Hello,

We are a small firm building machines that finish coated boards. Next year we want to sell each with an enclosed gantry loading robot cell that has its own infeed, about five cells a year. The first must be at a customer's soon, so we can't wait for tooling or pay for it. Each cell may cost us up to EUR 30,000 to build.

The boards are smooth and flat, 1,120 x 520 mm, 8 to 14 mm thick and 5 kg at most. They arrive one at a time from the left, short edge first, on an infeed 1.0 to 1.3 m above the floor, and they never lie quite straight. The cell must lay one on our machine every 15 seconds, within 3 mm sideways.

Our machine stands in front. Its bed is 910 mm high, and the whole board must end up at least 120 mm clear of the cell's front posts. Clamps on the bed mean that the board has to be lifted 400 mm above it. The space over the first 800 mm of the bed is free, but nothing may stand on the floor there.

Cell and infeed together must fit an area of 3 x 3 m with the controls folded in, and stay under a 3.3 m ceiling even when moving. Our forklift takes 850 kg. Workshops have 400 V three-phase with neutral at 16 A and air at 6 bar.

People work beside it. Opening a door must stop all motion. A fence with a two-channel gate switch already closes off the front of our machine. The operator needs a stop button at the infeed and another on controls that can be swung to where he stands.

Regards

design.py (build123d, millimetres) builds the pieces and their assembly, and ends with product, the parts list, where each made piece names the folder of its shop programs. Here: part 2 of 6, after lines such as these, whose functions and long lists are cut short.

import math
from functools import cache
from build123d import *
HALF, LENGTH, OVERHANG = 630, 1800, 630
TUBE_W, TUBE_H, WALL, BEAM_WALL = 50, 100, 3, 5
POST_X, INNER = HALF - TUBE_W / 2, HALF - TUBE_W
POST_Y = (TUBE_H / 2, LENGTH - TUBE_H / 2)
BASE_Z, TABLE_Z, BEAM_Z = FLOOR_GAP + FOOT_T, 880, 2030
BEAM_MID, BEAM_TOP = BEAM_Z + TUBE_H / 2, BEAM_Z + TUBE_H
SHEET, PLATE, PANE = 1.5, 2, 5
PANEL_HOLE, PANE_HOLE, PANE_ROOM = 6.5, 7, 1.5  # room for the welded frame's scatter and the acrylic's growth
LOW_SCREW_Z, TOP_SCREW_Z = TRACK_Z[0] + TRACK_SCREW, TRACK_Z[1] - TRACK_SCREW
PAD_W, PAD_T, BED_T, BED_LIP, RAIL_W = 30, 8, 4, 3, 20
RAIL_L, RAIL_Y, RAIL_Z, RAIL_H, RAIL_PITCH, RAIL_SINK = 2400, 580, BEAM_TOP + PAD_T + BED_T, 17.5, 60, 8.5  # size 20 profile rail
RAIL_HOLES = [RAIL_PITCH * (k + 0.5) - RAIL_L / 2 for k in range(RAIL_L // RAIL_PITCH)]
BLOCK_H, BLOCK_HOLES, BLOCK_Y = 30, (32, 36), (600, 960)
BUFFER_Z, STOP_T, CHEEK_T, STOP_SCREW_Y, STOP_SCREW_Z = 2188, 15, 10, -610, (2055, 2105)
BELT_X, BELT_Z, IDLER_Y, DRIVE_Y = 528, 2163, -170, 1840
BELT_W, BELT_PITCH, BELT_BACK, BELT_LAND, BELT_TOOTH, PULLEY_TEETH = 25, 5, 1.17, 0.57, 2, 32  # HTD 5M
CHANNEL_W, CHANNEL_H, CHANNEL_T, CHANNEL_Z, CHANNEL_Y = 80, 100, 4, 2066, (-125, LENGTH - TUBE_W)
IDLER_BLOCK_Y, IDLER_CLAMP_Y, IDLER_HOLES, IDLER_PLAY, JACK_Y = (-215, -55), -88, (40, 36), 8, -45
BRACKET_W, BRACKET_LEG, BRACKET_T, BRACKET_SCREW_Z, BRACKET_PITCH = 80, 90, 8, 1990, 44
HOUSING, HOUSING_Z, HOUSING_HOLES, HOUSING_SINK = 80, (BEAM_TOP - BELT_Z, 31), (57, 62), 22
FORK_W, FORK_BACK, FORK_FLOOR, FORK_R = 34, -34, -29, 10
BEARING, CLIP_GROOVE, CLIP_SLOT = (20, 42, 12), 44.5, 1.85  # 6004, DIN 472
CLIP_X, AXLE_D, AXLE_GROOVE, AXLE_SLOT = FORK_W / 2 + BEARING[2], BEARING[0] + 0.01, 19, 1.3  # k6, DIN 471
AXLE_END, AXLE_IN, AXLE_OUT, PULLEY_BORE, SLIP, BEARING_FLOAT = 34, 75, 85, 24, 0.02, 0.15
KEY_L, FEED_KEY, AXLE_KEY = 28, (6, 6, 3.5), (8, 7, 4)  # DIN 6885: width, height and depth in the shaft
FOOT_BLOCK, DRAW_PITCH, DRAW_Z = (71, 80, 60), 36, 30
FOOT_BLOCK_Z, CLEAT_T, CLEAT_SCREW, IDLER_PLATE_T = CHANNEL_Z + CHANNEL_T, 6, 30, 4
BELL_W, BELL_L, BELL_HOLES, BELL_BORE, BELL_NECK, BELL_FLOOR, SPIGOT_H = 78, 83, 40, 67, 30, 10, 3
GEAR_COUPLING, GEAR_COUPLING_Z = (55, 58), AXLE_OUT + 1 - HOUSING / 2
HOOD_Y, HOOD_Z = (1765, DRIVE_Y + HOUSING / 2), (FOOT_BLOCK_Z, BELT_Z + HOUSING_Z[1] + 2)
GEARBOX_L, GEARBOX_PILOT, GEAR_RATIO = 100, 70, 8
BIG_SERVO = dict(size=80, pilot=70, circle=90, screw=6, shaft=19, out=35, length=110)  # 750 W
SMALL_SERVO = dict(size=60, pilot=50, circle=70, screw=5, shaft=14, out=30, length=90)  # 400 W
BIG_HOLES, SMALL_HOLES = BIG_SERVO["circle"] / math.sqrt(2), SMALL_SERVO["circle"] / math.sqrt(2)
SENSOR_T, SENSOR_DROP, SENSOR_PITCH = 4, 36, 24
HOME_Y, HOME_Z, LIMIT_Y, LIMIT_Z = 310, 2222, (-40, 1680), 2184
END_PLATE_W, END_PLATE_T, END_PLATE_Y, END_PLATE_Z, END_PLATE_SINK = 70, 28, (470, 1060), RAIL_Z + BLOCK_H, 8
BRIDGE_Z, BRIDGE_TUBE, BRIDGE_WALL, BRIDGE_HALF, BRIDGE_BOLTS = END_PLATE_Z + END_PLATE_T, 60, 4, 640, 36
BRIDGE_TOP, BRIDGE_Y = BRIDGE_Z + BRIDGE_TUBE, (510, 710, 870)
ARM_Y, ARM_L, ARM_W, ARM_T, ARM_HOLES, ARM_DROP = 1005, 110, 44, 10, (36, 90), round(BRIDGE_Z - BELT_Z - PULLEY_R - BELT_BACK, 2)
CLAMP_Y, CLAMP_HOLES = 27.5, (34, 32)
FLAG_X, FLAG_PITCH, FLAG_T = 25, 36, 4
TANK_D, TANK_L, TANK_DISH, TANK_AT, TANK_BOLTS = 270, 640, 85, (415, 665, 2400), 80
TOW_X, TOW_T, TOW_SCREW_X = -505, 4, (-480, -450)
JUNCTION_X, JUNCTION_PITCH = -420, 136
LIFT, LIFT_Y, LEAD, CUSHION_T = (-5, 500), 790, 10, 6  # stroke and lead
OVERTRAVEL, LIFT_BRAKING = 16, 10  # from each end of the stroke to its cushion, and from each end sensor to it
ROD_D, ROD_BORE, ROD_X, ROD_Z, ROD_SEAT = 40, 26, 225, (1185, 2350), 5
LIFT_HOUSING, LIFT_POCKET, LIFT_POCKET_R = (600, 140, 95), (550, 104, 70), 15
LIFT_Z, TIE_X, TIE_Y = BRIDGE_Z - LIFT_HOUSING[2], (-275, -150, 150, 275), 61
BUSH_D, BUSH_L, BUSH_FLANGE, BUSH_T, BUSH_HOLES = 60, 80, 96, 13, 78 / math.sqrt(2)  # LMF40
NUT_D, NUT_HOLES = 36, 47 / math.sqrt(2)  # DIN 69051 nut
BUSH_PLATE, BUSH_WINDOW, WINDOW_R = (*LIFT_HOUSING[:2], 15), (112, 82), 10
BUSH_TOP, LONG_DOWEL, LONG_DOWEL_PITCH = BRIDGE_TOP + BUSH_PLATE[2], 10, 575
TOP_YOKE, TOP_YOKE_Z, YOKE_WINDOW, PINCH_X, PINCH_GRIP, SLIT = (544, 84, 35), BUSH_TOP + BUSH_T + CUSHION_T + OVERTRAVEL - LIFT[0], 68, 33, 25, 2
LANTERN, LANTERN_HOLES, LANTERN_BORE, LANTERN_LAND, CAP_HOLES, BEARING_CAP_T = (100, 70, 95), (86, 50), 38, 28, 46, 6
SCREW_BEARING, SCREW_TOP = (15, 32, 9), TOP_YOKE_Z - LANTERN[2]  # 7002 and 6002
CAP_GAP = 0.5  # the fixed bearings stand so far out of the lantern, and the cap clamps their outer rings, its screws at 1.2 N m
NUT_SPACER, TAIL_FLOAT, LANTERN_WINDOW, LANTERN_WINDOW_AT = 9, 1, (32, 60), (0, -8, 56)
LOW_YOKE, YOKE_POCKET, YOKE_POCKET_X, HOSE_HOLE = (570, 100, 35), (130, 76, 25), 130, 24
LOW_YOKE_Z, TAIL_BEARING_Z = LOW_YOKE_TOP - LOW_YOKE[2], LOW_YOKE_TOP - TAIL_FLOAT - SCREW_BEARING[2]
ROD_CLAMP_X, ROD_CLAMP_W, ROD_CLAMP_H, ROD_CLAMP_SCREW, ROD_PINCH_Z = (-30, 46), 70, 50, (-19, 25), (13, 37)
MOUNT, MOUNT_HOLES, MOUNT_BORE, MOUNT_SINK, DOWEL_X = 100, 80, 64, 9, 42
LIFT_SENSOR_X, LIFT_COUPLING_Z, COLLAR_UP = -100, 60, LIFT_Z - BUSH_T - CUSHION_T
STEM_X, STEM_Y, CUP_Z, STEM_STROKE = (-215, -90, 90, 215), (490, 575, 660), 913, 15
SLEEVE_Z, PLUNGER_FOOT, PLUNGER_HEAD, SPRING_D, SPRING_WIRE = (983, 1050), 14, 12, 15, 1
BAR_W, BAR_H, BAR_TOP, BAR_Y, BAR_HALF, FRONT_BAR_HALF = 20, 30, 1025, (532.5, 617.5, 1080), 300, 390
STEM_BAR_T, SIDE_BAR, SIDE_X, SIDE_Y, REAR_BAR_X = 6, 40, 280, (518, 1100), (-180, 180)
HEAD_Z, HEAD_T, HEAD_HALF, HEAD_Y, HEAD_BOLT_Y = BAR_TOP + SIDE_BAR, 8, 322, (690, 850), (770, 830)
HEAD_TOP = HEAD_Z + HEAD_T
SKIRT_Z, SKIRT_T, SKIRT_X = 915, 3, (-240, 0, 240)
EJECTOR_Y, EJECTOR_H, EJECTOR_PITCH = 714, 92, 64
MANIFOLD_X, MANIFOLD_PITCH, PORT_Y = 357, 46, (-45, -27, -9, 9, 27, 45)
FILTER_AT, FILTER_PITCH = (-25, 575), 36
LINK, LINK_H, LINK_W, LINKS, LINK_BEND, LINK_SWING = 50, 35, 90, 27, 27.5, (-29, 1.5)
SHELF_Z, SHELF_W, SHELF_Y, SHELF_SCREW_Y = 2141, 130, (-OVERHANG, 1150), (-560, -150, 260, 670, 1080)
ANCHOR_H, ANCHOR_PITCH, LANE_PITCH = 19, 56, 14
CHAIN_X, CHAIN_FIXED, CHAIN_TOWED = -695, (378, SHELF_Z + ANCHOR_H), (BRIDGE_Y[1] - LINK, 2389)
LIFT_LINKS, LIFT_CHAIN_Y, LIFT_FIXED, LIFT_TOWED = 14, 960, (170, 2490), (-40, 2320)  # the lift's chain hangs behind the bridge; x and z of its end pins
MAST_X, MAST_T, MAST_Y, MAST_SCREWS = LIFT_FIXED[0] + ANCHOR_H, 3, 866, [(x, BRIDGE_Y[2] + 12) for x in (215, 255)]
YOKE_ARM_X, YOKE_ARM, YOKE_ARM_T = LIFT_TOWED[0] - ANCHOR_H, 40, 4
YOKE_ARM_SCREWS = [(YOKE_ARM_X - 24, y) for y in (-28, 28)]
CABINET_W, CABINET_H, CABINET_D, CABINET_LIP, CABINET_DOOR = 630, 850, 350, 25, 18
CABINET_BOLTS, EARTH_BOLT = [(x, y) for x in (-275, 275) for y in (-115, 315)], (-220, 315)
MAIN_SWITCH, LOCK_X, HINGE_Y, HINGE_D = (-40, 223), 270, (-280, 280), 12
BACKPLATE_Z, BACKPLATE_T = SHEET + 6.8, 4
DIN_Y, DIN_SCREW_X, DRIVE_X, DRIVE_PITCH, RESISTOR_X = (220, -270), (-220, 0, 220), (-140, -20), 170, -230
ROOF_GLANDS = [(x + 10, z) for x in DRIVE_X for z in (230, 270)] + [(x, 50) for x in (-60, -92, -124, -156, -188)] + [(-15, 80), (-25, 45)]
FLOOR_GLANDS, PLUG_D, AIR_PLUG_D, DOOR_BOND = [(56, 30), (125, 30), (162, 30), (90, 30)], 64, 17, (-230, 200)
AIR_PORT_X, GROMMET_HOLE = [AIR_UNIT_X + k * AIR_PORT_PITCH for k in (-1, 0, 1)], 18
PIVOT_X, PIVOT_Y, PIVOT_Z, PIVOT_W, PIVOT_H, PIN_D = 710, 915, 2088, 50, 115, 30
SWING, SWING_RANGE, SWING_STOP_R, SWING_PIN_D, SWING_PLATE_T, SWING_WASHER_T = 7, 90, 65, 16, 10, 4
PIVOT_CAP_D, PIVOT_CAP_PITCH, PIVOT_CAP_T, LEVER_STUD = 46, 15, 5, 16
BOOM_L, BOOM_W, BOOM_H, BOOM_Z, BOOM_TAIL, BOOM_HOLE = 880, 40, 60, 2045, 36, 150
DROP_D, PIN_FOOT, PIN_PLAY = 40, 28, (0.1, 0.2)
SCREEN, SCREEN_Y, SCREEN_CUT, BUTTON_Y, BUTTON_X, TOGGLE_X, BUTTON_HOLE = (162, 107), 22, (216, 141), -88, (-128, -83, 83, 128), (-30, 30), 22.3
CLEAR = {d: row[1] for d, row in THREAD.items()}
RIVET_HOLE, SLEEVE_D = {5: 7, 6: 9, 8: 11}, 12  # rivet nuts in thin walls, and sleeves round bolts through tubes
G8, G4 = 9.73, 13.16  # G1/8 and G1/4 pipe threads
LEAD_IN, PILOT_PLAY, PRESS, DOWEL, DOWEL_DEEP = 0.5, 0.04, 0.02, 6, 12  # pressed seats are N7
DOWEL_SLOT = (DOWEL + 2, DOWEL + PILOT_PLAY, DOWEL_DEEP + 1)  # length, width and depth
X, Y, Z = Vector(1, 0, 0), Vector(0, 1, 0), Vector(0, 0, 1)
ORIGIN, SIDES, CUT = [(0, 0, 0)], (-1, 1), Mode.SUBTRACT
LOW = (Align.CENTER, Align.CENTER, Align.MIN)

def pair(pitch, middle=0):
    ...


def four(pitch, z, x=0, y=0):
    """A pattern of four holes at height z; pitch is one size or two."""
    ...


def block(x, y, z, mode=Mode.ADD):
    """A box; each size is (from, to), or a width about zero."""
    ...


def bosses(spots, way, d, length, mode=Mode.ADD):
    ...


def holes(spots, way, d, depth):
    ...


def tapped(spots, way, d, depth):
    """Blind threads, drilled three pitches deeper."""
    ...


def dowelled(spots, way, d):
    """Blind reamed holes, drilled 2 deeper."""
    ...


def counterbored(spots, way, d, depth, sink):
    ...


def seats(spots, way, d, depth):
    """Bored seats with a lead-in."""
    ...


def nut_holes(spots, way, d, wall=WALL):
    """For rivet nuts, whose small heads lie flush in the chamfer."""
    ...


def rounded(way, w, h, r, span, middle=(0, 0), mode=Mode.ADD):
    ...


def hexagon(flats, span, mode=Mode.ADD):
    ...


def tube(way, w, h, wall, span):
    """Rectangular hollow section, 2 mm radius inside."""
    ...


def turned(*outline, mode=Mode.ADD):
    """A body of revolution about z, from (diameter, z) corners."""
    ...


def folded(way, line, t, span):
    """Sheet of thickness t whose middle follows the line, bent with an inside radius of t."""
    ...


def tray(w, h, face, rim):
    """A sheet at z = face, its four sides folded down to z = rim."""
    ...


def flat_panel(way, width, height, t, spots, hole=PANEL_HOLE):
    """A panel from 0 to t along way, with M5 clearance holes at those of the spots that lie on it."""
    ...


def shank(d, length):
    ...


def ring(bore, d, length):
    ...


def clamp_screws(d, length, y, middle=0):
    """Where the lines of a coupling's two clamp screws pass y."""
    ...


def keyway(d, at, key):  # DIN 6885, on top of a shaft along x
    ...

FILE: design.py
def make_sensor_plate():
    with BuildPart() as part:
        rounded(Z, 40, SENSOR_DROP + 20, 4, (-SENSOR_T, 0), (0, 3 - SENSOR_DROP / 2))
        holes(ORIGIN, -Z, 12.5, SENSOR_T)
        holes([(x, -SENSOR_DROP, 0) for x in pair(SENSOR_PITCH)], -Z, CLEAR[4], SENSOR_T)
    return part.part


# ======== Traverse

def rail_section(length, play, mode):
    w, waist = RAIL_W / 2 + play, 7.3 + play
    side = [(w, 0), (w, 8), (waist, 10), (waist, 12), (w, 14), (w, RAIL_H - 1 + play), (w - 1, RAIL_H + play)]
    with BuildSketch(Plane.XZ) as outline:
        Polygon(*side, *[(-x, z) for x, z in side[::-1]], align=None)
    extrude(outline.sketch, length / 2, both=True, mode=mode)


def make_profile_rail():
    with BuildPart() as part:
        rail_section(RAIL_L, 0, Mode.ADD)
        with Locations(*[(0, y, RAIL_H) for y in RAIL_HOLES]):
            CounterBoreHole(3, 4.75, RAIL_SINK)
    return part.part


def make_rail_block():
    with BuildPart() as part:
        block(44, 50.5, (4.6, BLOCK_H))
        block(42.6, 77.5, (4.6, BLOCK_H - 1.3))  # end caps and wipers
        rail_section(80, 0.1, CUT)
        holes(four(BLOCK_HOLES, BLOCK_H), -Z, 5, 6)
    return part.part


def make_front_stop():  # origin on the floor under the beam's end
    with BuildPart() as part:
        block((-TUBE_W / 2, TUBE_W / 2 + CHEEK_T), (-STOP_T, 0), (BEAM_Z, BUFFER_Z + 37))
        holes([(0, 0, BUFFER_Z)], -Y, 8, STOP_T)
    return part.part


def make_stop_cheek():
    with BuildPart() as part:
        block((0, CHEEK_T), (0, 40), (BEAM_Z, BEAM_TOP))
        holes([(0, STOP_SCREW_Y + OVERHANG, z) for z in STOP_SCREW_Z], X, CLEAR[8], CHEEK_T)
    return part.part


def make_buffer():
    with BuildPart() as part:
        turned((0, 3), (42, 3), (42, 20), (36, 40), (24, 52), (10, 56), (0, 56))
    return part.part


def make_buffer_stud():
    with BuildPart() as part:
        turned(*shank(8, 10), (8, 0), (42, 0), (42, 3), (0, 3))
    return part.part


def make_channel_bracket():  # origin at the angle's heel
    with BuildPart() as part:
        block((0, BRACKET_LEG), BRACKET_W, (-BRACKET_T, 0))
        block((0, BRACKET_T), BRACKET_W, (-BRACKET_LEG, 0))
        holes([(0, y, BRACKET_SCREW_Z - CHANNEL_Z) for y in pair(BRACKET_PITCH)], X, CLEAR[6], BRACKET_T)
        holes([(INNER - BELT_X, y, 0) for y in pair(BRACKET_PITCH)], -Z, 5, BRACKET_T)
    return part.part


def make_belt_channel():
    with BuildPart() as part:
        block(CHANNEL_W, CHANNEL_Y, (0, CHANNEL_H))
        block(CHANNEL_W - 2 * CHANNEL_T, CHANNEL_Y, (CHANNEL_T, CHANNEL_H), CUT)
        holes(four(IDLER_HOLES, 0, y=IDLER_CLAMP_Y), Z, 6 + IDLER_PLAY, CHANNEL_T)  # the idler slides in these to tension the belt
        holes([(0, y, 0) for y in pair(BRACKET_PITCH, POST_Y[0])], Z, CLEAR[5], CHANNEL_T)
        holes([(x, y, 0) for x in pair(DRAW_PITCH) for y in (JACK_Y + CLEAT_SCREW, CHANNEL_Y[1] - CLEAT_SCREW)], Z, CLEAR[6], CHANNEL_T)
        holes([(-CHANNEL_W / 2, y, LIMIT_Z - SENSOR_DROP - CHANNEL_Z) for at in LIMIT_Y for y in pair(SENSOR_PITCH, at)], X, 4, CHANNEL_T)
    return part.part


def make_channel_cleat():
    with BuildPart() as part:
        block(60, (-50, 0), (0, CLEAT_T))
        block(60, (-CLEAT_T, 0), (0, 50))
        holes([(x, 0, DRAW_Z) for x in pair(DRAW_PITCH)], -Y, CLEAR[8], CLEAT_T)
        holes([(x, -CLEAT_SCREW, 0) for x in pair(DRAW_PITCH)], Z, 6, CLEAT_T)
    return part.part


def make_idler_plate():
    with BuildPart() as part:
        rounded(Z, 64, 60, 4, (-IDLER_PLATE_T, 0))
        holes(four(IDLER_HOLES, 0), -Z, CLEAR[6], IDLER_PLATE_T)
    return part.part


def make_idler_block():
    w, _, h = FOOT_BLOCK
    with BuildPart() as part:
        block(w, IDLER_BLOCK_Y, (0, h))
        tapped(four(HOUSING_HOLES, h, y=IDLER_Y), -Z, 6, 15)
        tapped(four(IDLER_HOLES, 0, y=IDLER_CLAMP_Y), Z, 6, 14)
    return part.part


def make_foot_block():
    w, length, h = FOOT_BLOCK
    with BuildPart() as part:
        block(w, length, (0, h))
        tapped(four(HOUSING_HOLES, h), -Z, 6, 15)
        tapped([(x, -length / 2, DRAW_Z) for x in pair(DRAW_PITCH)], Y, 8, 22)
        tapped([(x, length / 2, DRAW_Z) for x in pair(DRAW_PITCH)], -Y, 5, 12)
    return part.part


def pulley_housing(bell):  # a fork open toward +y, origin on the axle
    with BuildPart() as part:
        block(HOUSING, HOUSING, HOUSING_Z)
        rounded(Z, FORK_W, 2 * HOUSING, FORK_R, (FORK_FLOOR, HOUSING_Z[1]), (0, FORK_BACK + HOUSING), CUT)
        for s in SIDES:
            seats([(s * HOUSING / 2, 0, 0)], X * -s, BEARING[1], HOUSING / 2)  # H7: the outer rings slide, and float between the circlips
            holes([(s * (CLIP_X + BEARING_FLOAT), 0, 0)], X * s, CLIP_GROOVE, CLIP_SLOT)
        counterbored(four(HOUSING_HOLES, HOUSING_Z[1]), -Z, 6, HOUSING, HOUSING_SINK)
        if bell:
            tapped([(HOUSING / 2, y, z) for y, z, _ in four(BELL_HOLES, 0)], -X, 5, 12)
    return part.part


def make_pulley_housing():
    return pulley_housing(False)


def make_motor_housing():
    return pulley_housing(True)


def axle(start, end):  # the bearings slip over its ends and are pressed against the shoulders of the pulley's seat
    with BuildPart() as part:
        bosses([(start, 0, 0)], X, BEARING[0] - SLIP, end - start)
        chamfer(part.edges().filter_by(GeomType.CIRCLE), LEAD_IN)
        bosses([(-CLIP_X, 0, 0)], X, AXLE_D, 2 * CLIP_X)
        bosses([(-FORK_W / 2, 0, 0)], X, PULLEY_BORE - SLIP, FORK_W)
        with BuildSketch(*[Plane.YZ.offset(x) for x in (CLIP_X, -CLIP_X - AXLE_SLOT)]):
            Circle(BEARING[0])
            Circle(AXLE_GROOVE / 2, mode=CUT)
        extrude(amount=AXLE_SLOT, mode=CUT)
        keyway(PULLEY_BORE, 0, AXLE_KEY)
    return part.part


def make_idler_axle():
    return axle(-AXLE_END, AXLE_END)


def make_drive_axle():
    return axle(-AXLE_IN, AXLE_END)


def make_motor_axle():
    return axle(-AXLE_OUT, AXLE_IN)


def make_cross_shaft():
    with BuildPart() as part:
        Cylinder(BEARING[0] / 2, 2 * (BELT_X - AXLE_IN - 2))
    return part.part


def make_bell_housing():  # z = 0 lies on the pulley housing
    with BuildPart() as part:
        block(BELL_W, BELL_W, (0, BELL_L))
        bosses(ORIGIN, -Z, BEARING[1] - PILOT_PLAY, SPIGOT_H)
        seats([(0, 0, BELL_L)], -Z, GEARBOX_PILOT, SPIGOT_H + 1)
        holes([(0, 0, BELL_L)], -Z, BELL_BORE, BELL_L - BELL_FLOOR)
        holes([(0, 0, BELL_L)], -Z, BELL_NECK, BELL_L + SPIGOT_H)
        holes(four(BELL_HOLES, 0), Z, CLEAR[5], BELL_FLOOR)
        tapped(four(BIG_HOLES, BELL_L), -Z, 6, 12)
        holes(clamp_screws(*GEAR_COUPLING, -BELL_W / 2, GEAR_COUPLING_Z), Y, 11, BELL_W / 2)  # for the key, in line with the coupling's screws
    return part.part


def make_drive_hood():  # closes in the cross shaft, its couplings and both drive pulleys; origin on the floor at the cell's front
    front, back, low, top = HOOD_Y[0], HOOD_Y[1] + SHEET / 2, HOOD_Z[0] + SHEET / 2, HOOD_Z[1] + SHEET / 2
    with BuildPart() as part:
        folded(X, [(front, BEAM_TOP + 2), (front, top), (back, top), (back, low), (LENGTH + 3, low)], SHEET, pair(2 * BELT_X + HOUSING))
        for s in SIDES:  # its two lips end at the housings
            block(pair(HOUSING + 4, s * BELT_X), (0, front + 2 * SHEET), (0, top + SHEET), CUT)
            block(pair(HOUSING + 4, s * BELT_X), (0, back + SHEET), (0, low + 2 * SHEET), CUT)
        holes([(x, HOOD_Y[1], FOOT_BLOCK_Z + DRAW_Z) for s in SIDES for x in pair(DRAW_PITCH, s * BELT_X)], Y, PANEL_HOLE, SHEET)
    return part.part


def make_gearbox_case():  # output face at z = 0
    with BuildPart() as part:
        rounded(Z, 80, 80, 5, (-10, 0))
        with Locations(Pos(0, 0, -GEARBOX_L) * Rot(0, 0, 45)):  # turned, so that a driver reaches the output flange's screws
            Box(78, 78, 20, align=LOW)
            holes(four(BIG_HOLES, 0), Z, 6, 15)
        bosses(ORIGIN, -Z, 72, GEARBOX_L)
        bosses(ORIGIN, Z, GEARBOX_PILOT - PILOT_PLAY, SPIGOT_H)
        turned((0, 3), (20.1, 3), (20.1, -20), (56.2, -20), (56.2, -45), (10.2, -45), (10.2, -55), (34.2, -55), (34.2, -92), (24, -92), (24, -96),
               (BIG_SERVO["pilot"], -96), (BIG_SERVO["pilot"], -GEARBOX_L), (0, -GEARBOX_L), mode=CUT)
        holes(four(BIG_HOLES, 0), -Z, CLEAR[6], 10)
    return part.part


def make_gearbox_carrier():
    with BuildPart() as part:
        turned((0, 36), (19, 36), (20, 35.5), (20, -20.1), (56, -20.1), (56, -44.9), (10.4, -44.9), (10.4, -28), (0, -28))
    return part.part


def make_gearbox_sun():  # with the clamp hub for the motor's shaft
    with BuildPart() as part:
        turned((0, -29), (10, -29), (10, -55.1), (34, -55.1), (34, -91.9), (BIG_SERVO["shaft"], -91.9), (BIG_SERVO["shaft"], -63), (0, -63))
    return part.part


# ======== Bridge

def make_end_plate():  # origin on the rail's centre line, abreast of the lift
    with BuildPart() as part:
        block(END_PLATE_W, tuple(y - LIFT_Y for y in END_PLATE_Y), (0, END_PLATE_T))
        counterbored([p for y in BLOCK_Y for p in four(BLOCK_HOLES, END_PLATE_T, y=y - LIFT_Y)], -Z, 5, END_PLATE_T, END_PLATE_SINK)
        tapped([(x, y - LIFT_Y, END_PLATE_T) for y in BRIDGE_Y for x in pair(BRIDGE_BOLTS)], -Z, 8, 19)
        tapped(four(ARM_HOLES, END_PLATE_T, y=ARM_Y - LIFT_Y), -Z, 6, 13)
        tapped([(FLAG_X, y, END_PLATE_T) for y in pair(FLAG_PITCH)], -Z, 5, 10)
    return part.part


def bridge_tube(tank, lift, taps=()):
    with BuildPart() as part:
        top = BRIDGE_TUBE / 2
        tube(X, BRIDGE_TUBE, BRIDGE_TUBE, BRIDGE_WALL, (-BRIDGE_HALF, BRIDGE_HALF))
        counterbored([(x, 0, top) for s in SIDES for x in pair(BRIDGE_BOLTS, s * POST_X)], -Z, 8, BRIDGE_TUBE, BRIDGE_WALL)
        if tank:
            counterbored([(x, 0, -top) for x in pair(TANK_BOLTS, TANK_AT[0])], Z, 8, BRIDGE_TUBE, BRIDGE_WALL)
        if lift:
            holes([(x, lift * (LIFT_Y - BRIDGE_Y[1] - TIE_Y), top) for x in TIE_X], -Z, SLEEVE_D + 0.2, BRIDGE_TUBE)
        if taps:
            nut_holes([(*p, top) for p in taps], -Z, 5, BRIDGE_WALL)
    return part.part


def make_front_bridge_tube():
    return bridge_tube(True, 0)


def make_middle_bridge_tube():
    return bridge_tube(False, 1, [(x, 0) for x in TOW_SCREW_X])


def make_rear_bridge_tube():
    return bridge_tube(True, -1, [(x, 0) for x in pair(JUNCTION_PITCH, JUNCTION_X)] + [(x, y - BRIDGE_Y[2]) for x, y in MAST_SCREWS])


def make_belt_arm():
    with BuildPart() as part:
        belt = BELT_X - POST_X
        block((belt - ARM_W / 2, END_PLATE_W / 2), ARM_L, (0, ARM_T))
        block(pair(ARM_W, belt), ARM_L, (-ARM_DROP, 0))
        holes(four(ARM_HOLES, ARM_T), -Z, CLEAR[6], ARM_T)
        holes([p for s in SIDES for p in four(CLAMP_HOLES, ARM_T, belt, s * CLAMP_Y)], -Z, CLEAR[5], ARM_T + ARM_DROP)
    return part.part


def make_belt_clamp():  # toothed plate that takes both ends of a belt
    with BuildPart() as part:
        block(ARM_W, ARM_L, (-8, 0))
        with GridLocations(1, BELT_PITCH, 1, ARM_L // BELT_PITCH):
            Box(BELT_W + 1, 3.4, 2 * BELT_TOOTH + 0.4, mode=CUT)
        holes([p for s in SIDES for p in four(CLAMP_HOLES, 0, y=s * CLAMP_Y)], -Z, 5, 8)
    return part.part


def make_sensor_flag():
    with BuildPart() as part:
        block((-50, 0), 60, (0, FLAG_T))
        block((-FLAG_T, 0), 60, (0, 40))
        holes([(-40, y, 0) for y in pair(FLAG_PITCH)], Z, CLEAR[5], FLAG_T)
    return part.part


TANK_FEET = [(x, BRIDGE_Y[k] - TANK_AT[1], BRIDGE_TOP - TANK_AT[2]) for k in (0, 2) for x in pair(TANK_BOLTS)]
TANK_PORTS = [((0, 165, TANK_D / 2 + 6), Z), ((0, 60, TANK_D / 2 + 6), Z), ((0, TANK_L / 2 + 6, 0), Y), ((-TANK_D / 2 - 6, -120, 0), -X), ((0, -55, -TANK_D / 2 - 4), -Z)]


def make_tank():
    r, straight = TANK_D / 2, TANK_L / 2 - TANK_DISH
    with BuildPart() as part:
        for _, y, z in TANK_FEET[::2]:  # saddles
            block(150, pair(40, y), (z, z + 30))
        block(150, (-240, -130), (r - 1, r + 2))  # top plate on two cheeks
        for s in SIDES:
            block((s * 72, s * 75), (-240, -130), (r - 26, r))
        bosses([(0, s * straight - 4, 0) for s in SIDES], Y, TANK_D + 3, 8)  # girth seams
        for wall, mode in ((0, Mode.ADD), (2.5, CUT)):
            with BuildSketch():
                Rectangle(2 * (r - wall), 2 * straight)
                with Locations((0, -straight), (0, straight)):
                    Ellipse(r - wall, TANK_DISH - wall)
                split(bisect_by=Plane.YZ)
            revolve(axis=Axis.Y, mode=mode)
        for spot, way in TANK_PORTS:
            bosses([spot], -way, 22, 14)
            holes([spot], -way, G4, 16)
        holes(TANK_FEET, Z, 8, 10.5)
    return part.part


def tank_fitting(*outline):
    with BuildPart() as part:
        turned((0, -9), (G4, -9), (G4, 0), *outline)
        hexagon(17, (0, 6))
        holes([(0, 0, -9)], Z, 6, 16)
    return part.part


def elbow(thread, hose):  # push-in elbow; the tube leaves toward +x, 14 above the seat
    with BuildPart() as part:
        bosses(ORIGIN, -Z, thread, 6)
        hexagon(round(thread + 3.5), (0, 5))
        bosses(ORIGIN, Z, hose + 4, 14)
        bosses([(-hose / 2 - 3.5, 0, 14)], X, hose + 6, hose / 2 + 24.5)
        holes([(0, 0, -6)], Z, hose - 2, 20)
        holes([(21, 0, 14)], -X, hose, 21 + hose / 2)
    return part.part


def make_tow_arm():
    with BuildPart() as part:
        top = CHAIN_TOWED[1] + ANCHOR_H + TOW_T / 2 - BRIDGE_TOP
        folded(Y, [(70, TOW_T / 2), (0, TOW_T / 2), (0, top), (CHAIN_X - LINK_W / 2 - TOW_X, top)], TOW_T, pair(50))
        holes([(x - TOW_X, 0, 0) for x in TOW_SCREW_X], Z, CLEAR[5], TOW_T)
        holes([(x - TOW_X, 0, top - TOW_T) for x in pair(ANCHOR_PITCH, CHAIN_X)], Z, CLEAR[5], 2 * TOW_T)
    return part.part


def make_junction_box():
    with BuildPart() as part:
        rounded(Z, JUNCTION_PITCH + 16, 30, 4, (0, 4))
        rounded(Z, JUNCTION_PITCH - 20, 58, 5, (0, 40))
        rounded(Z, JUNCTION_PITCH - 18, 60, 6, (40, 52))
        holes([(x, 0, 0) for x in pair(JUNCTION_PITCH)], Z, CLEAR[5], 4)
    return part.part


# ======== Energy chains

def make_chain_shelf():  # origin on the beam's outer face, at the shelf's top
    with BuildPart() as part:
        mid = -PLATE / 2
        folded(Y, [(mid, -82), (mid, mid), (-SHELF_W - mid, mid), (-SHELF_W - mid, -50)], PLATE, (SHELF_Y[0] + 2 * PLATE, SHELF_Y[1]))
        folded(X, [(SHELF_Y[0] - mid, -50), (SHELF_Y[0] - mid, mid), (0, mid)], PLATE, (2 * PLATE - SHELF_W, -2 * PLATE))
        holes([(0, y, TOP_SCREW_Z - SHELF_Z) for y in SHELF_SCREW_Y], -X, PANEL_HOLE, PLATE)
        holes([(x + HALF, CHAIN_FIXED[0] + LINK, 0) for x in pair(ANCHOR_PITCH, CHAIN_X)], -Z, CLEAR[5], PLATE)
    return part.part


def link_cheeks(pin, reach):
    """The inner cheeks with their pins (reach > pin), or the outer ones with their eyes."""
    inner = reach > pin
    for s in SIDES:
        x = LINK_W / 2 - (7.4 if inner else 3.6)
        bosses([(s * x, pin, 0)], X * s, LINK_H, 3.6)
        block((s * x, s * (x + 3.6)), (pin, reach), LINK_H)
        bosses([(s * x, pin, 0)], X * s, 12 if inner else 12.2, 6, Mode.ADD if inner else CUT)


def make_chain_link():
    with BuildPart() as part:
        block(LINK_W, pair(10, LINK / 2), LINK_H)
        block(LINK_W - 16, pair(26, LINK / 2), LINK_H)
        block(LINK_W - 14.8, 2 * LINK, LINK_H - 8, CUT)
        link_cheeks(0, LINK / 2)
        link_cheeks(LINK, LINK / 2)
    return part.part


def chain_anchor(way):
    with BuildPart() as part:
        block(LINK_W, (way * 28, way * (LINK + 14)), (ANCHOR_H - 8, ANCHOR_H))
        link_cheeks(0, way * (LINK + 14))
        holes([(x, way * LINK, ANCHOR_H) for x in pair(ANCHOR_PITCH)], -Z, 5, 8)
    return part.part


def chain_lie(links, fixed, towed, travel):
    """Each link's heading and first pin in the chain's own y and z, and the link at which the bend begins, with the towed end moved by travel."""
    start, slope = (links - 180 / LINK_BEND - (towed[0] + travel - fixed[0]) / LINK) / 2, 0
    for _ in range(80):
        headings = [180 - min(max((k - start) * LINK_BEND, 0), 180 - slope) for k in range(links)]
        pins = [fixed]
        for heading in map(math.radians, headings):
            pins.append((pins[-1][0] + LINK * math.cos(heading), pins[-1][1] + LINK * math.sin(heading)))
        start += (pins[-1][0] - towed[0] - travel) / LINK / 3
        slope -= math.degrees((pins[-1][1] - towed[1]) / LINK / (links - start - 5))
    return headings, [(0, *pin) for pin in pins], math.floor(start)


def make_chain_mast():  # holds the fixed end of the lift's chain and the cables that climb to it; the bridge's top is z = 0
    x, screw = MAST_X + MAST_T / 2, LIFT_FIXED[1] + LINK - BRIDGE_TOP
    with BuildPart() as part:
        folded(Y, [(x, screw + 20), (x, MAST_T / 2), (MAST_SCREWS[1][0] + 12, MAST_T / 2)], MAST_T, (MAST_Y, LIFT_CHAIN_Y + LINK_W / 2))
        holes([(*p, 0) for p in MAST_SCREWS], Z, CLEAR[5], MAST_T)
        holes([(MAST_X, y, screw) for y in pair(ANCHOR_PITCH, LIFT_CHAIN_Y)], X, CLEAR[5], MAST_T)
    return part.part


def make_yoke_arm():  # tows the lift's chain; origin on the top yoke's middle
    span = (-TOP_YOKE[1] / 2, LIFT_CHAIN_Y + LINK_W / 2 - LIFT_Y)
    with BuildPart() as part:
        block((YOKE_ARM_X - YOKE_ARM, YOKE_ARM_X), span, (0, YOKE_ARM_T))
        block((YOKE_ARM_X - YOKE_ARM_T, YOKE_ARM_X), span, (0, YOKE_ARM))
        holes([(*p, 0) for p in YOKE_ARM_SCREWS], Z, CLEAR[5], YOKE_ARM_T)
        holes([(YOKE_ARM_X, y - LIFT_Y, LIFT_TOWED[1] + LINK - ROD_Z[1]) for y in pair(ANCHOR_PITCH, LIFT_CHAIN_Y)], -X, CLEAR[5], YOKE_ARM_T)
    return part.part


# ======== Lift

RODS = [(s * ROD_X, 0) for s in SIDES]
TIES = [(x, s * TIE_Y) for x in TIE_X for s in SIDES]


def make_lift_housing():
    length, w, h = LIFT_HOUSING
    floor = h - LIFT_POCKET[2]
    with BuildPart() as part:
        block(length, w, (0, h))
        rounded(Z, *LIFT_POCKET[:2], LIFT_POCKET_R, (floor, h), mode=CUT)
        seats([(*p, 0) for p in RODS], Z, BUSH_D, floor)
        seats(ORIGIN, Z, NUT_D, floor)
        holes([p for x, _ in RODS for p in four(BUSH_HOLES, 0, x)], Z, 8, floor)
        holes(four(NUT_HOLES, 0), Z, 6, floor)
        tapped([(*p, h) for p in TIES], -Z, 8, 18)
        dowelled([(x, 0, h) for x in pair(LONG_DOWEL_PITCH)], -Z, LONG_DOWEL - PRESS)
        tapped([(x, w / 2, COLLAR_UP - LIFT_BRAKING + SENSOR_DROP - LIFT_Z) for x in pair(SENSOR_PITCH, ROD_X)], -Y, 4, 8)
    return part.part


def make_bush_plate():  # two dowels line its bushes up with the housing's
    length, w, h = BUSH_PLATE
    with BuildPart() as part:
        block(length, w, (0, h))
        rounded(Z, *BUSH_WINDOW, WINDOW_R, (0, h), mode=CUT)
        seats([(*p, h) for p in RODS], -Z, BUSH_D, h)
        holes([p for x, _ in RODS for p in four(BUSH_HOLES, 0, x)], Z, 8, h)
        holes([(*p, 0) for p in TIES], Z, CLEAR[8], h)
        holes([(x, 0, 0) for x in pair(LONG_DOWEL_PITCH)], Z, LONG_DOWEL, h)
        tapped([(x, w / 2, h / 2) for x in pair(SENSOR_PITCH, LIFT_SENSOR_X)], -Y, 4, 8)
    return part.part


def make_ball_bush():  # the flange's seat is z = 0
    with BuildPart() as part:
        turned((ROD_D + 0.03, -BUSH_T), (BUSH_FLANGE, -BUSH_T), (BUSH_FLANGE, 0), (BUSH_D - 0.03, 0), (BUSH_D - 0.03, BUSH_L - BUSH_T - 1),
               (BUSH_D - 2, BUSH_L - BUSH_T), (ROD_D + 0.03, BUSH_L - BUSH_T))
        counterbored(four(BUSH_HOLES, -BUSH_T), Z, 8, BUSH_T, 8)
    return part.part


def make_guide_rod():  # its bore carries the head's air and cable
    length = ROD_Z[1] - ROD_Z[0]
    with BuildPart() as part:
        turned((ROD_BORE, 0), (ROD_D - 2, 0), (ROD_D, 1), (ROD_D, length - 1), (ROD_D - 2, length), (ROD_BORE, length))
    return part.part


def make_stop_collar():  # trips the upper sensor and ends the upward stroke
    with BuildPart() as part:
        turned((ROD_D, -19), (70, -19), (70, 0), (ROD_D, 0))
        block((0, 35), SLIT, (-19, 0), CUT)
        holes([(27, -35, -9.5)], Y, 13, 25)  # socket of its clamp screw
    return part.part


def make_rod_bush():  # keeps hose and cable off the rod's edge
    with BuildPart() as part:
        turned((21, -12), (ROD_BORE, -12), (ROD_BORE, 0), (34, 0), (32, 4), (27, 4), (21, 0))
    return part.part


def make_ball_screw():  # its upper shoulder is z = 0
    low = TAIL_BEARING_Z + SCREW_BEARING[2] - SCREW_TOP
    with BuildPart() as part:
        turned((0, 55), (12, 55), (12, 38), (15, 38), (15, 0), (20, 0), (20, low), (15, low), (15, low - 9), (14.3, low - 9), (14.3, low - 10.1),
               (15, low - 10.1), (15, low - 13), (0, low - 13))
    return part.part


def make_bearing_nut():  # on its spacer it stands clear of the lantern's land, where a socket fits round it
    with BuildPart() as part:
        add(ring(15, 25, 8))
        with PolarLocations(12.5, 4):
            Box(4, 4, 8, align=LOW, mode=CUT)
    return part.part


def make_ball_nut():
    with BuildPart() as part:
        turned((20.4, -10), (58, -10), (58, 0), (NUT_D - 0.03, 0), (NUT_D - 0.03, 49), (NUT_D - 2, 50), (20.4, 50))
        block(60, 44, 120, Mode.INTERSECT)
        holes(four(NUT_HOLES, 0), -Z, CLEAR[6], 10)
    return part.part


def split_clamp(x, way, w, h, heights):
    """A rod's seat at x, slit toward way, with M8 pinch screws from the front."""
    seats([(x, 0, h)], -Z, ROD_D, h)
    block((x, x + way * 50), SLIT, (0, h), CUT)
    spots = [(x + way * PINCH_X, -w / 2, z) for z in heights]
    tapped(spots, Y, 8, w / 2 + 17)
    counterbored(spots, Y, 8, w / 2, w / 2 - PINCH_GRIP)


def hole_and_slot(h):
    """For the two dowels under a yoke: the reamed hole locates, the slot only clocks."""
    holes([(-DOWEL_X, 0, 0)], Z, DOWEL, h)
    with BuildSketch() as slot:
        with Locations((DOWEL_X, 0)):
            SlotOverall(*DOWEL_SLOT[:2])
    extrude(slot.sketch, DOWEL_SLOT[2], mode=CUT)


def make_top_yoke():
    length, w, h = TOP_YOKE
    with BuildPart() as part:
        block(length, w, (0, h))
        rounded(Z, YOKE_WINDOW, YOKE_WINDOW, WINDOW_R, (0, h), mode=CUT)
        holes(four(LANTERN_HOLES, h), -Z, CLEAR[6], h)
        hole_and_slot(h)
        tapped([(*p, h) for p in YOKE_ARM_SCREWS], -Z, 5, 14)
        for s in SIDES:
            split_clamp(s * ROD_X, s, w, h, [h / 2])
    return part.part


def make_lantern():  # holds the screw's fixed bearings and the motor
    length, w, h = LANTERN
    with BuildPart() as part:
        block(length, w, (CAP_GAP, h))
        seats([(0, 0, CAP_GAP)], Z, SCREW_BEARING[1], 2 * SCREW_BEARING[2] - CAP_GAP)
        holes(ORIGIN, Z, LANTERN_LAND, h)
        holes([(0, 0, h)], -Z, LANTERN_BORE, h - 25)
        seats([(0, 0, h)], -Z, SMALL_SERVO["pilot"], SPIGOT_H + 1)
        tapped(four(SMALL_HOLES, h), -Z, 5, 11)
        tapped(four(LANTERN_HOLES, h), -Z, 6, 13)
        tapped(four(CAP_HOLES, CAP_GAP), Z, 5, 12)
        dowelled([(s * DOWEL_X, 0, h) for s in SIDES], -Z, DOWEL - PRESS)
        rounded(Y, *LANTERN_WINDOW, WINDOW_R / 2, (-w / 2, LANTERN_WINDOW_AT[1]), LANTERN_WINDOW_AT[::2], CUT)  # for keys to the lock nut's and the coupling's screws
    return part.part


def make_bearing_cap():
    with BuildPart() as part:
        rounded(Z, 64, 64, 6, (-BEARING_CAP_T, 0))
        holes(ORIGIN, -Z, LANTERN_LAND, BEARING_CAP_T)
        holes(four(CAP_HOLES, 0), -Z, CLEAR[5], BEARING_CAP_T)
    return part.part


def make_rod_clamp():
    with BuildPart() as part:
        block(ROD_CLAMP_X, ROD_CLAMP_W, (0, ROD_CLAMP_H))
        split_clamp(0, 1, ROD_CLAMP_W, ROD_CLAMP_H, ROD_PINCH_Z)
        tapped([(ROD_CLAMP_SCREW[0], s * ROD_CLAMP_SCREW[1], 0) for s in SIDES], Z, 8, 18)
    return part.part


ROD_CLAMP_SPOTS = [(a * (ROD_X - ROD_CLAMP_SCREW[0]), b * ROD_CLAMP_SCREW[1]) for a in SIDES for b in SIDES]


def make_bottom_yoke():
    length, w, h = LOW_YOKE
    with BuildPart() as part:
        block(length, w, (0, h))
        for s in SIDES:
            rounded(Z, *YOKE_POCKET[:2], WINDOW_R, (0, YOKE_POCKET[2]), (s * YOKE_POCKET_X, 0), CUT)
        seats([(0, 0, h)], -Z, SCREW_BEARING[1], SCREW_BEARING[2] + 2 * TAIL_FLOAT)  # H7: the outer ring slides as the screw warms
        seats([(*p, h) for p in RODS], -Z, ROD_D, ROD_SEAT)
        holes(ORIGIN, Z, LANTERN_LAND, h)
        holes([(*p, 0) for p in RODS], Z, HOSE_HOLE, h)
        holes([(*p, 0) for p in ROD_CLAMP_SPOTS], Z, CLEAR[8], h)
        counterbored(four(MOUNT_HOLES, h), -Z, 8, h, MOUNT_SINK)
        hole_and_slot(h)
    return part.part


# ======== Gripper. Its parts have their origin under the lift's axis.

def make_head_mount():  # four M8 on an 80 square and two 6 mm dowels
    h = LOW_YOKE_Z - HEAD_TOP
    with BuildPart() as part:
        block(MOUNT, MOUNT, (0, h))
        holes(ORIGIN, Z, MOUNT_BORE, h)
        tapped(four(MOUNT_HOLES, h), -Z, 8, 17)
        tapped(four(MOUNT_HOLES, 0), Z, 8, 20)
        dowelled([(s * DOWEL_X, 0, h) for s in SIDES], -Z, DOWEL - PRESS)
    return part.part


HEAD_BOLTS = [(s * SIDE_X, y) for s in SIDES for y in HEAD_BOLT_Y]
VALVE_SCREWS = [(x, EJECTOR_Y) for s in SIDES for x in pair(EJECTOR_PITCH, s * SIDE_X)] + [(x, FILTER_AT[1]) for x in pair(FILTER_PITCH, FILTER_AT[0])]


def make_head_plate():
    with BuildPart() as part:
        rounded(Z, 2 * HEAD_HALF, HEAD_Y[1] - HEAD_Y[0], 6, (0, HEAD_T), (0, sum(HEAD_Y) / 2 - LIFT_Y))
        rounded(Z, 64, 200, 12, (0, HEAD_T), (FILTER_AT[0], FILTER_AT[1] + 70 - LIFT_Y))  # tongue for the filter
        for s in SIDES:
            rounded(Z, 160, 100, 15, (0, HEAD_T), (s * 150, sum(HEAD_Y) / 2 - LIFT_Y), CUT)
        holes(four(MOUNT_HOLES, 0), Z, CLEAR[8], HEAD_T)
        holes([(x, y - LIFT_Y, 0) for x, y in HEAD_BOLTS], Z, CLEAR[6], HEAD_T)
        holes([(x, y - LIFT_Y, 0) for x, y in VALVE_SCREWS], Z, CLEAR[5], HEAD_T)
    return part.part


def make_side_bar():
    with BuildPart() as part:
        tube(Y, SIDE_BAR, SIDE_BAR, WALL, tuple(y - LIFT_Y for y in SIDE_Y))
        counterbored([(0, y - LIFT_Y, SIDE_BAR / 2) for y in BAR_Y], -Z, 6, SIDE_BAR, WALL)
        counterbored([(0, y - LIFT_Y, -SIDE_BAR / 2) for y in HEAD_BOLT_Y], Z, 6, SIDE_BAR, WALL)
    return part.part


def make_end_bar():
    with BuildPart() as part:
        tube(X, SIDE_BAR, SIDE_BAR, WALL, pair(2 * SIDE_X - SIDE_BAR - 2))
        counterbored([(x, 0, SIDE_BAR / 2) for x in REAR_BAR_X], -Z, 6, SIDE_BAR, WALL)
    return part.part

def cross_bar(half, m6=(), m5=()):
    block(2 * half, BAR_W, (-BAR_H, 0))
    tapped([(x, 0, 0) for x in (-SIDE_X, SIDE_X, *m6)], -Z, 6, 13)
    if m5:
        tapped([(x, 0, 0) for x in m5], -Z, 5, 12)


def make_front_bar():
    with BuildPart() as part:
        cross_bar(FRONT_BAR_HALF, STEM_X, [x for s in SIDES for x in pair(MANIFOLD_PITCH, s * MANIFOLD_X)])
    return part.part


def make_middle_bar():
    with BuildPart() as part:
        cross_bar(BAR_HALF, STEM_X)
    return part.part


def make_rear_bar():
    with BuildPart() as part:
        cross_bar(BAR_HALF, REAR_BAR_X)
        tapped([(x, -BAR_W / 2, -BAR_H / 2) for x in SKIRT_X], Y, 5, 11)
    return part.part


def make_skirt():  # shields the cups from behind
    with BuildPart() as part:
        flat_panel(Y, pair(2 * BAR_HALF), (SKIRT_Z - BAR_TOP, -3), SKIRT_T, [(x, -BAR_H / 2) for x in SKIRT_X])
    return part.part


def make_stem_bar():
    with BuildPart() as part:
        rounded(Z, 36, STEM_Y[2] - STEM_Y[0] + 44, 8, (0, STEM_BAR_T))
        with BuildSketch():
            with Locations(*[(0, y - STEM_Y[1]) for y in STEM_Y]):
                SlotOverall(28, 16.5, rotation=90)
        extrude(amount=STEM_BAR_T, mode=CUT)
        holes([(0, y - STEM_Y[1], 0) for y in BAR_Y[:2]], Z, CLEAR[6], STEM_BAR_T)
    return part.part


def make_stem_sleeve():  # its collar bears under the stem bar at z = 0
    with BuildPart() as part:
        low, length = SLEEVE_Z[0] - BAR_TOP, SLEEVE_Z[1] - SLEEVE_Z[0]
        bosses([(0, 0, low)], Z, 16, length)
        bosses([(0, 0, low)], Z, 20, -low)
        hexagon(22, (-6, 0))
        holes([(0, 0, low)], Z, 10.1, length)
    return part.part


def make_stem_plunger():
    neck = SLEEVE_Z[1] - CUP_Z
    top = neck + PLUNGER_HEAD
    with BuildPart() as part:
        turned((G8, 0), (17, 0), (17, PLUNGER_FOOT), (10, PLUNGER_FOOT), (10, neck), (14, neck), (14, top), (G8, top), (G8, top - 8), (5, top - 8), (5, 9), (G8, 9))
        turned((10, PLUNGER_FOOT), (11.5, PLUNGER_FOOT), (11.5, SLEEVE_Z[0] - CUP_Z - STEM_STROKE), (10, SLEEVE_Z[0] - CUP_Z - STEM_STROKE))  # stroke stop
    return part.part


def make_stem_spring():
    return ring(SPRING_D - 2 * SPRING_WIRE, SPRING_D, SLEEVE_Z[0] - CUP_Z - PLUNGER_FOOT)


def make_cup_nipple():
    with BuildPart() as part:
        hexagon(14, (-5, 0))
        turned((0, 7.5), (G8, 7.5), (G8, -5), (8, -5), (8, -7.75), (9.5, -7.75), (8, -10.5), (0, -10.5))
        holes([(0, 0, 7.5)], -Z, 3.5, 20)
    return part.part


def make_cup():
    with BuildPart() as part:
        turned((8, -5), (13, -5), (13, -9.4), (22.6, -12.3), (30, -16.4), (30, -17), (20, -14), (8, -14), (8, -10.5), (9.5, -7.75), (8, -7.75))
    return part.part


def make_manifold():  # six push-in ports on top, the inlet at its front end
    with BuildPart() as part:
        rounded(Z, 26, 120, 3, (0, 24))
        rounded(Z, MANIFOLD_PITCH + 16, BAR_W, 3, (0, 6))
        bosses([(0, y, 24) for y in PORT_Y], Z, 13, 10)
        holes([(0, y, 34) for y in PORT_Y], -Z, 6, 20)
        holes([(0, -60, 13)], Y, 10, 112)
        holes([(x, 0, 0) for x in pair(MANIFOLD_PITCH)], Z, CLEAR[5], 6)
    return part.part


def make_ejector():
    with BuildPart() as part:
        rounded(Z, 78, 40, 4, (0, EJECTOR_H))
        bosses([(0, 20, 30)], Y, 20, 22)  # silencer
        holes([(x, 0, 0) for x in pair(EJECTOR_PITCH)], Z, 5, 10)
    return part.part


def make_vacuum_switch():
    with BuildPart() as part:
        rounded(Y, 30, 30, 3, (-16, 0))
        block(22, (-16, -15), (0, 10), CUT)
    return part.part


def make_solenoid_valve():
    with BuildPart() as part:
        bosses(ORIGIN, Z, 28, 12)
        rounded(Z, 44, 36, 4, (12, 52))
        bosses([(0, 0, 52)], Z, 18, 12)
        block((-42, -22), 28, (18, 48))  # EN 175301 plug
    return part.part


def make_air_filter():
    with BuildPart() as part:
        turned((0, 0), (56, 0), (56, 20), (70, 24), (70, 104), (62, 115), (30, 120), (G8, 120), (G8, 112), (0, 112))
        holes([(x, 0, 0) for x in pair(FILTER_PITCH)], Z, 5, 10)
    return part.part


def make_filter_vent():
    with BuildPart() as part:
        turned((0, -7), (G8, -7), (G8, 0), (28, 0), (26, 14), (16, 18), (8, 42), (0, 42))
    return part.part


# ======== Cabinet

def make_cabinet_body():
    side, back, front = (CABINET_W - SHEET) / 2, SHEET / 2, CABINET_D - SHEET / 2
    with BuildPart() as part:
        folded(Y, [(CABINET_LIP - side, front), (-side, front), (-side, back), (side, back), (side, front), (side - CABINET_LIP, front)], SHEET, pair(CABINET_H - 2 * SHEET))
        holes([(*p, 0) for p in (*CABINET_BOLTS, EARTH_BOLT)], Z, CLEAR[8], SHEET)
        holes([(CABINET_W / 2, *MAIN_SWITCH)], -X, BUTTON_HOLE, SHEET)
    return part.part


def gland_plate(glands):
    with BuildPart() as part:
        rounded(Y, CABINET_W, CABINET_D, 2 * SHEET, pair(SHEET), (0, CABINET_D / 2))
        holes([(x, -SHEET, z) for x, z in glands], Y, 20.4, 2 * SHEET)
    return part.part


def make_cabinet_roof():
    return gland_plate(ROOF_GLANDS)


def make_cabinet_floor():
    return gland_plate(FLOOR_GLANDS)


def make_cabinet_door():
    with BuildPart() as part:
        tray(CABINET_W, CABINET_H, CABINET_DOOR, 0)
        holes([(LOCK_X, 0, CABINET_DOOR)], -Z, BUTTON_HOLE, SHEET)
        with BuildSketch(Plane.XY.offset(CABINET_DOOR)):  # cooling air in below, out above
            with Locations((0, -320), (0, 320)), GridLocations(130, 14, 2, 6):
                SlotOverall(110, 5)
        extrude(amount=-SHEET, mode=CUT)
    return part.part


def make_hinge_pin():  # weld-on hinge about y, with a stop at 90 degrees
    with BuildPart() as part:
        bosses(ORIGIN, -Y, HINGE_D - 0.4, 30)
        bosses(ORIGIN, Y, 7, 22)
        block((-15, HINGE_D / 2), (-30, 0), (-15, -1))
        block((-15, -8), (-30, 30), (-8, 0))
    return part.part


def make_hinge_eye():
    with BuildPart() as part:
        bosses(ORIGIN, Y, HINGE_D - 0.4, 30)
        block((0, HINGE_D / 2), (0, 30), (1, 14))
        holes(ORIGIN, Y, 7.1, 24)
    return part.part


def make_lock_body():
    with BuildPart() as part:
        turned((10.1, -18), (22, -18), (22, 0), (30, 0), (27, 5), (16.1, 5), (16.1, -4), (10.1, -4))
    return part.part


def make_lock_spindle():
    with BuildPart() as part:
        turned((0, -18.1), (10, -18.1), (10, -3.9), (16, -3.9), (16, -1), (0, -1))
        block(8, 8, (-1, 5))
    return part.part


def make_lock_cam():
    with BuildPart() as part:
        bosses([(0, 0, -18.1)], -Z, 16, 2)
        rounded(Z, 44, 18, 6, (-23.5, -CABINET_DOOR - SHEET), (13, 0))
    return part.part


def make_backplate():
    with BuildPart() as part:
        rounded(Z, 576, 700, 4, (0, BACKPLATE_T))
        holes([(*p, 0) for p in (*CABINET_BOLTS, EARTH_BOLT)], Z, CLEAR[8], BACKPLATE_T)
        holes([(x, y, 0) for x in DIN_SCREW_X for y in DIN_Y] + [(x, y, 0) for x in (*DRIVE_X, RESISTOR_X) for y in pair(DRIVE_PITCH)], Z, 4, BACKPLATE_T)
    return part.part


def earth_lug(d):
    with BuildPart() as part:
        bosses(ORIGIN, Z, 2 * d - 1, 1)
        block(6, (0, 20), (0, 1))
        bosses([(0, 12, 3)], Y, 5.6, 9)
        holes(ORIGIN, Z, d + 0.4, 1)
    return part.part


def make_din_rail():  # EN 60715, 35 x 7.5
    with BuildPart() as part:
        block(500, 27, (0, 7.5))
        block(500, 35, (6.5, 7.5))
        block(500, 25, (1, 7.5), CUT)
        holes([(x, 0, 0) for x in DIN_SCREW_X], Z, CLEAR[4], 1)
    return part.part


def din_device(w, h, deep, poles):  # clips on an EN 60715 rail; a row of terminals above and below
    with BuildPart() as part:
        block(w, h, (4, 0.7 * deep))
        block(w, h / 2, (4, deep))
        block(w, 35, (4, 7.5), CUT)
        with Locations((0, 0, 0.7 * deep)), GridLocations(w / poles, 0.78 * h, poles, 2):
            Box(0.6 * w / poles, 6, 8, mode=CUT)
    return part.part


def make_servo_drive():
    with BuildPart() as part:
        block(70, DRIVE_PITCH + 16, (0, 2))
        block(70, DRIVE_PITCH - 16, (0, 160))
        with Locations((-28, 0, 80)), Locations(*[(0, 0, 14 * k) for k in range(-4, 5)]):  # heat sink
            Box(14, DRIVE_PITCH, 9, mode=CUT)
        for y in (-50, 0, 50):  # supply, motor and encoder plugs
            block((0, 20), pair(36, y), (160, 175))
        holes([(0, y, 0) for y in pair(DRIVE_PITCH)], Z, CLEAR[4], 2)
    return part.part


def make_braking_resistor():
    with BuildPart() as part:
        block(40, DRIVE_PITCH + 16, (0, 2))
        rounded(Y, 40, 20, 2, pair(DRIVE_PITCH - 16), (0, 10))
        holes([(0, y, 0) for y in pair(DRIVE_PITCH)], Z, CLEAR[4], 2)
    return part.part


def make_gland():  # M20 x 1.5
    with BuildPart() as part:
        hexagon(24, (0, 6))
        turned((0, -9), (20, -9), (20, 8), (24, 8), (24, 20), (16, 27), (0, 27))
        holes([(0, 0, -9)], Z, 12, 36)
    return part.part


def make_mains_plug():  # IEC 60309, 16 A, five poles
    with BuildPart() as part:
        turned((0, 0), (30, 0), (34, 24), (56, 60), (56, 80), (PLUG_D, 80), (PLUG_D, 92), (56, 92), (56, 129), (51, 129), (51, 92), (0, 92))
        with Locations((0, 0, 92)), PolarLocations(13.25, 5):
            Cylinder(2.5, 35, align=LOW)
    return part.part


def make_air_plug():  # quick coupling, nominal bore 7.2
    with BuildPart() as part:
        turned((7.2, 0), (AIR_PLUG_D, 0), (AIR_PLUG_D, 26), (12, 26), (12, 31), (9.5, 32), (9.5, 35), (12, 36), (12, 40), (10, 41), (10, 46), (7.2, 46))
    return part.part


def make_main_switch_knob():
    with BuildPart() as part:
        turned((0, -14), (22, -14), (22, 0), (46, 0), (44, 10), (0, 10))
        rounded(Z, 52, 12, 4, (10, 28))
    return part.part


def contact_block(w, h):  # on its fixing ring; the panel's back is z = 0
    with BuildPart() as part:
        bosses(ORIGIN, -Z, 29, 16)
        block(w, h, (-46, -16))
        holes(ORIGIN, -Z, 22, 15)
    return part.part


# ======== Pendant

def make_pivot_lug():
    with BuildPart() as part:
        block((0, PIVOT_X - PIVOT_W / 2 - HALF), PIVOT_W, (0, 35))
    return part.part


def make_pivot_block():
    with BuildPart() as part:
        block(PIVOT_W, PIVOT_W, (0, PIVOT_H))
        seats(ORIGIN, Z, PIN_D, PIVOT_H)
    return part.part


def make_swing_plate():  # under the pivot block; its slot ends the boom's swing, and the clamp lever squeezes it between two washers
    start, spare = SWING - 90, math.degrees(1 / SWING_STOP_R)
    with BuildPart() as part:
        with BuildSketch():
            with BuildLine(mode=Mode.PRIVATE) as path:
                CenterArc((0, 0), SWING_STOP_R, start + spare, SWING_RANGE - 2 * spare)
            RectangleRounded(PIVOT_W - 4, PIVOT_W - 4, 5)
            Polygon((0, 0), *[X.rotate(Axis.Z, start + k * SWING_RANGE / 2) * SWING_STOP_R for k in range(3)], align=None)
            SlotArc(path.wire(), SWING_PIN_D + 26)
            SlotArc(path.wire(), SWING_PIN_D + 2, mode=CUT)
            Circle(PIN_D / 2 + 0.5, mode=CUT)
        extrude(amount=-SWING_PLATE_T)
    return part.part


def make_swing_stop_pin():  # ends 1 under the swing plate's top and takes the clamp lever's stud
    top = PIVOT_Z - BOOM_Z - 1
    with BuildPart() as part:
        bosses([(0, 0, top)], -Z, SWING_PIN_D, top + BOOM_H / 2)
        tapped([(0, 0, top)], -Z, 8, LEVER_STUD)
    return part.part


def make_pivot_pin():  # its shoulder stands on the boom at z = 0
    top = PIVOT_Z + PIVOT_H + 2 - BOOM_Z - BOOM_H / 2
    with BuildPart() as part:
        bosses(ORIGIN, Z, PIN_D - PIN_PLAY[0], top)
        bosses(ORIGIN, -Z, PIN_FOOT - PIN_PLAY[1], BOOM_H)
        chamfer([part.edges().sort_by(Axis.Z)[k] for k in (0, -1)], LEAD_IN)
        tapped([(x, 0, top) for x in pair(PIVOT_CAP_PITCH)], -Z, 5, 12)
    return part.part


def make_pivot_cap():
    with BuildPart() as part:
        bosses(ORIGIN, Z, PIVOT_CAP_D, PIVOT_CAP_T)
        holes([(x, 0, 0) for x in pair(PIVOT_CAP_PITCH)], Z, CLEAR[5], PIVOT_CAP_T)
    return part.part


def make_boom():  # along x from the pivot
    with BuildPart() as part:
        tube(X, BOOM_W, BOOM_H, WALL, (-BOOM_TAIL, BOOM_L - 11))
        holes([(BOOM_L, 0, BOOM_H / 2)], -Z, DROP_D, BOOM_H)  # coped to the drop tube
        holes([(0, 0, BOOM_H / 2)], -Z, PIN_FOOT, BOOM_H)
        holes([(SWING_STOP_R, 0, BOOM_H / 2)], -Z, SWING_PIN_D, BOOM_H)
        holes([(BOOM_HOLE, 0, BOOM_H / 2)], -Z, GROMMET_HOLE, WALL)
    return part.part
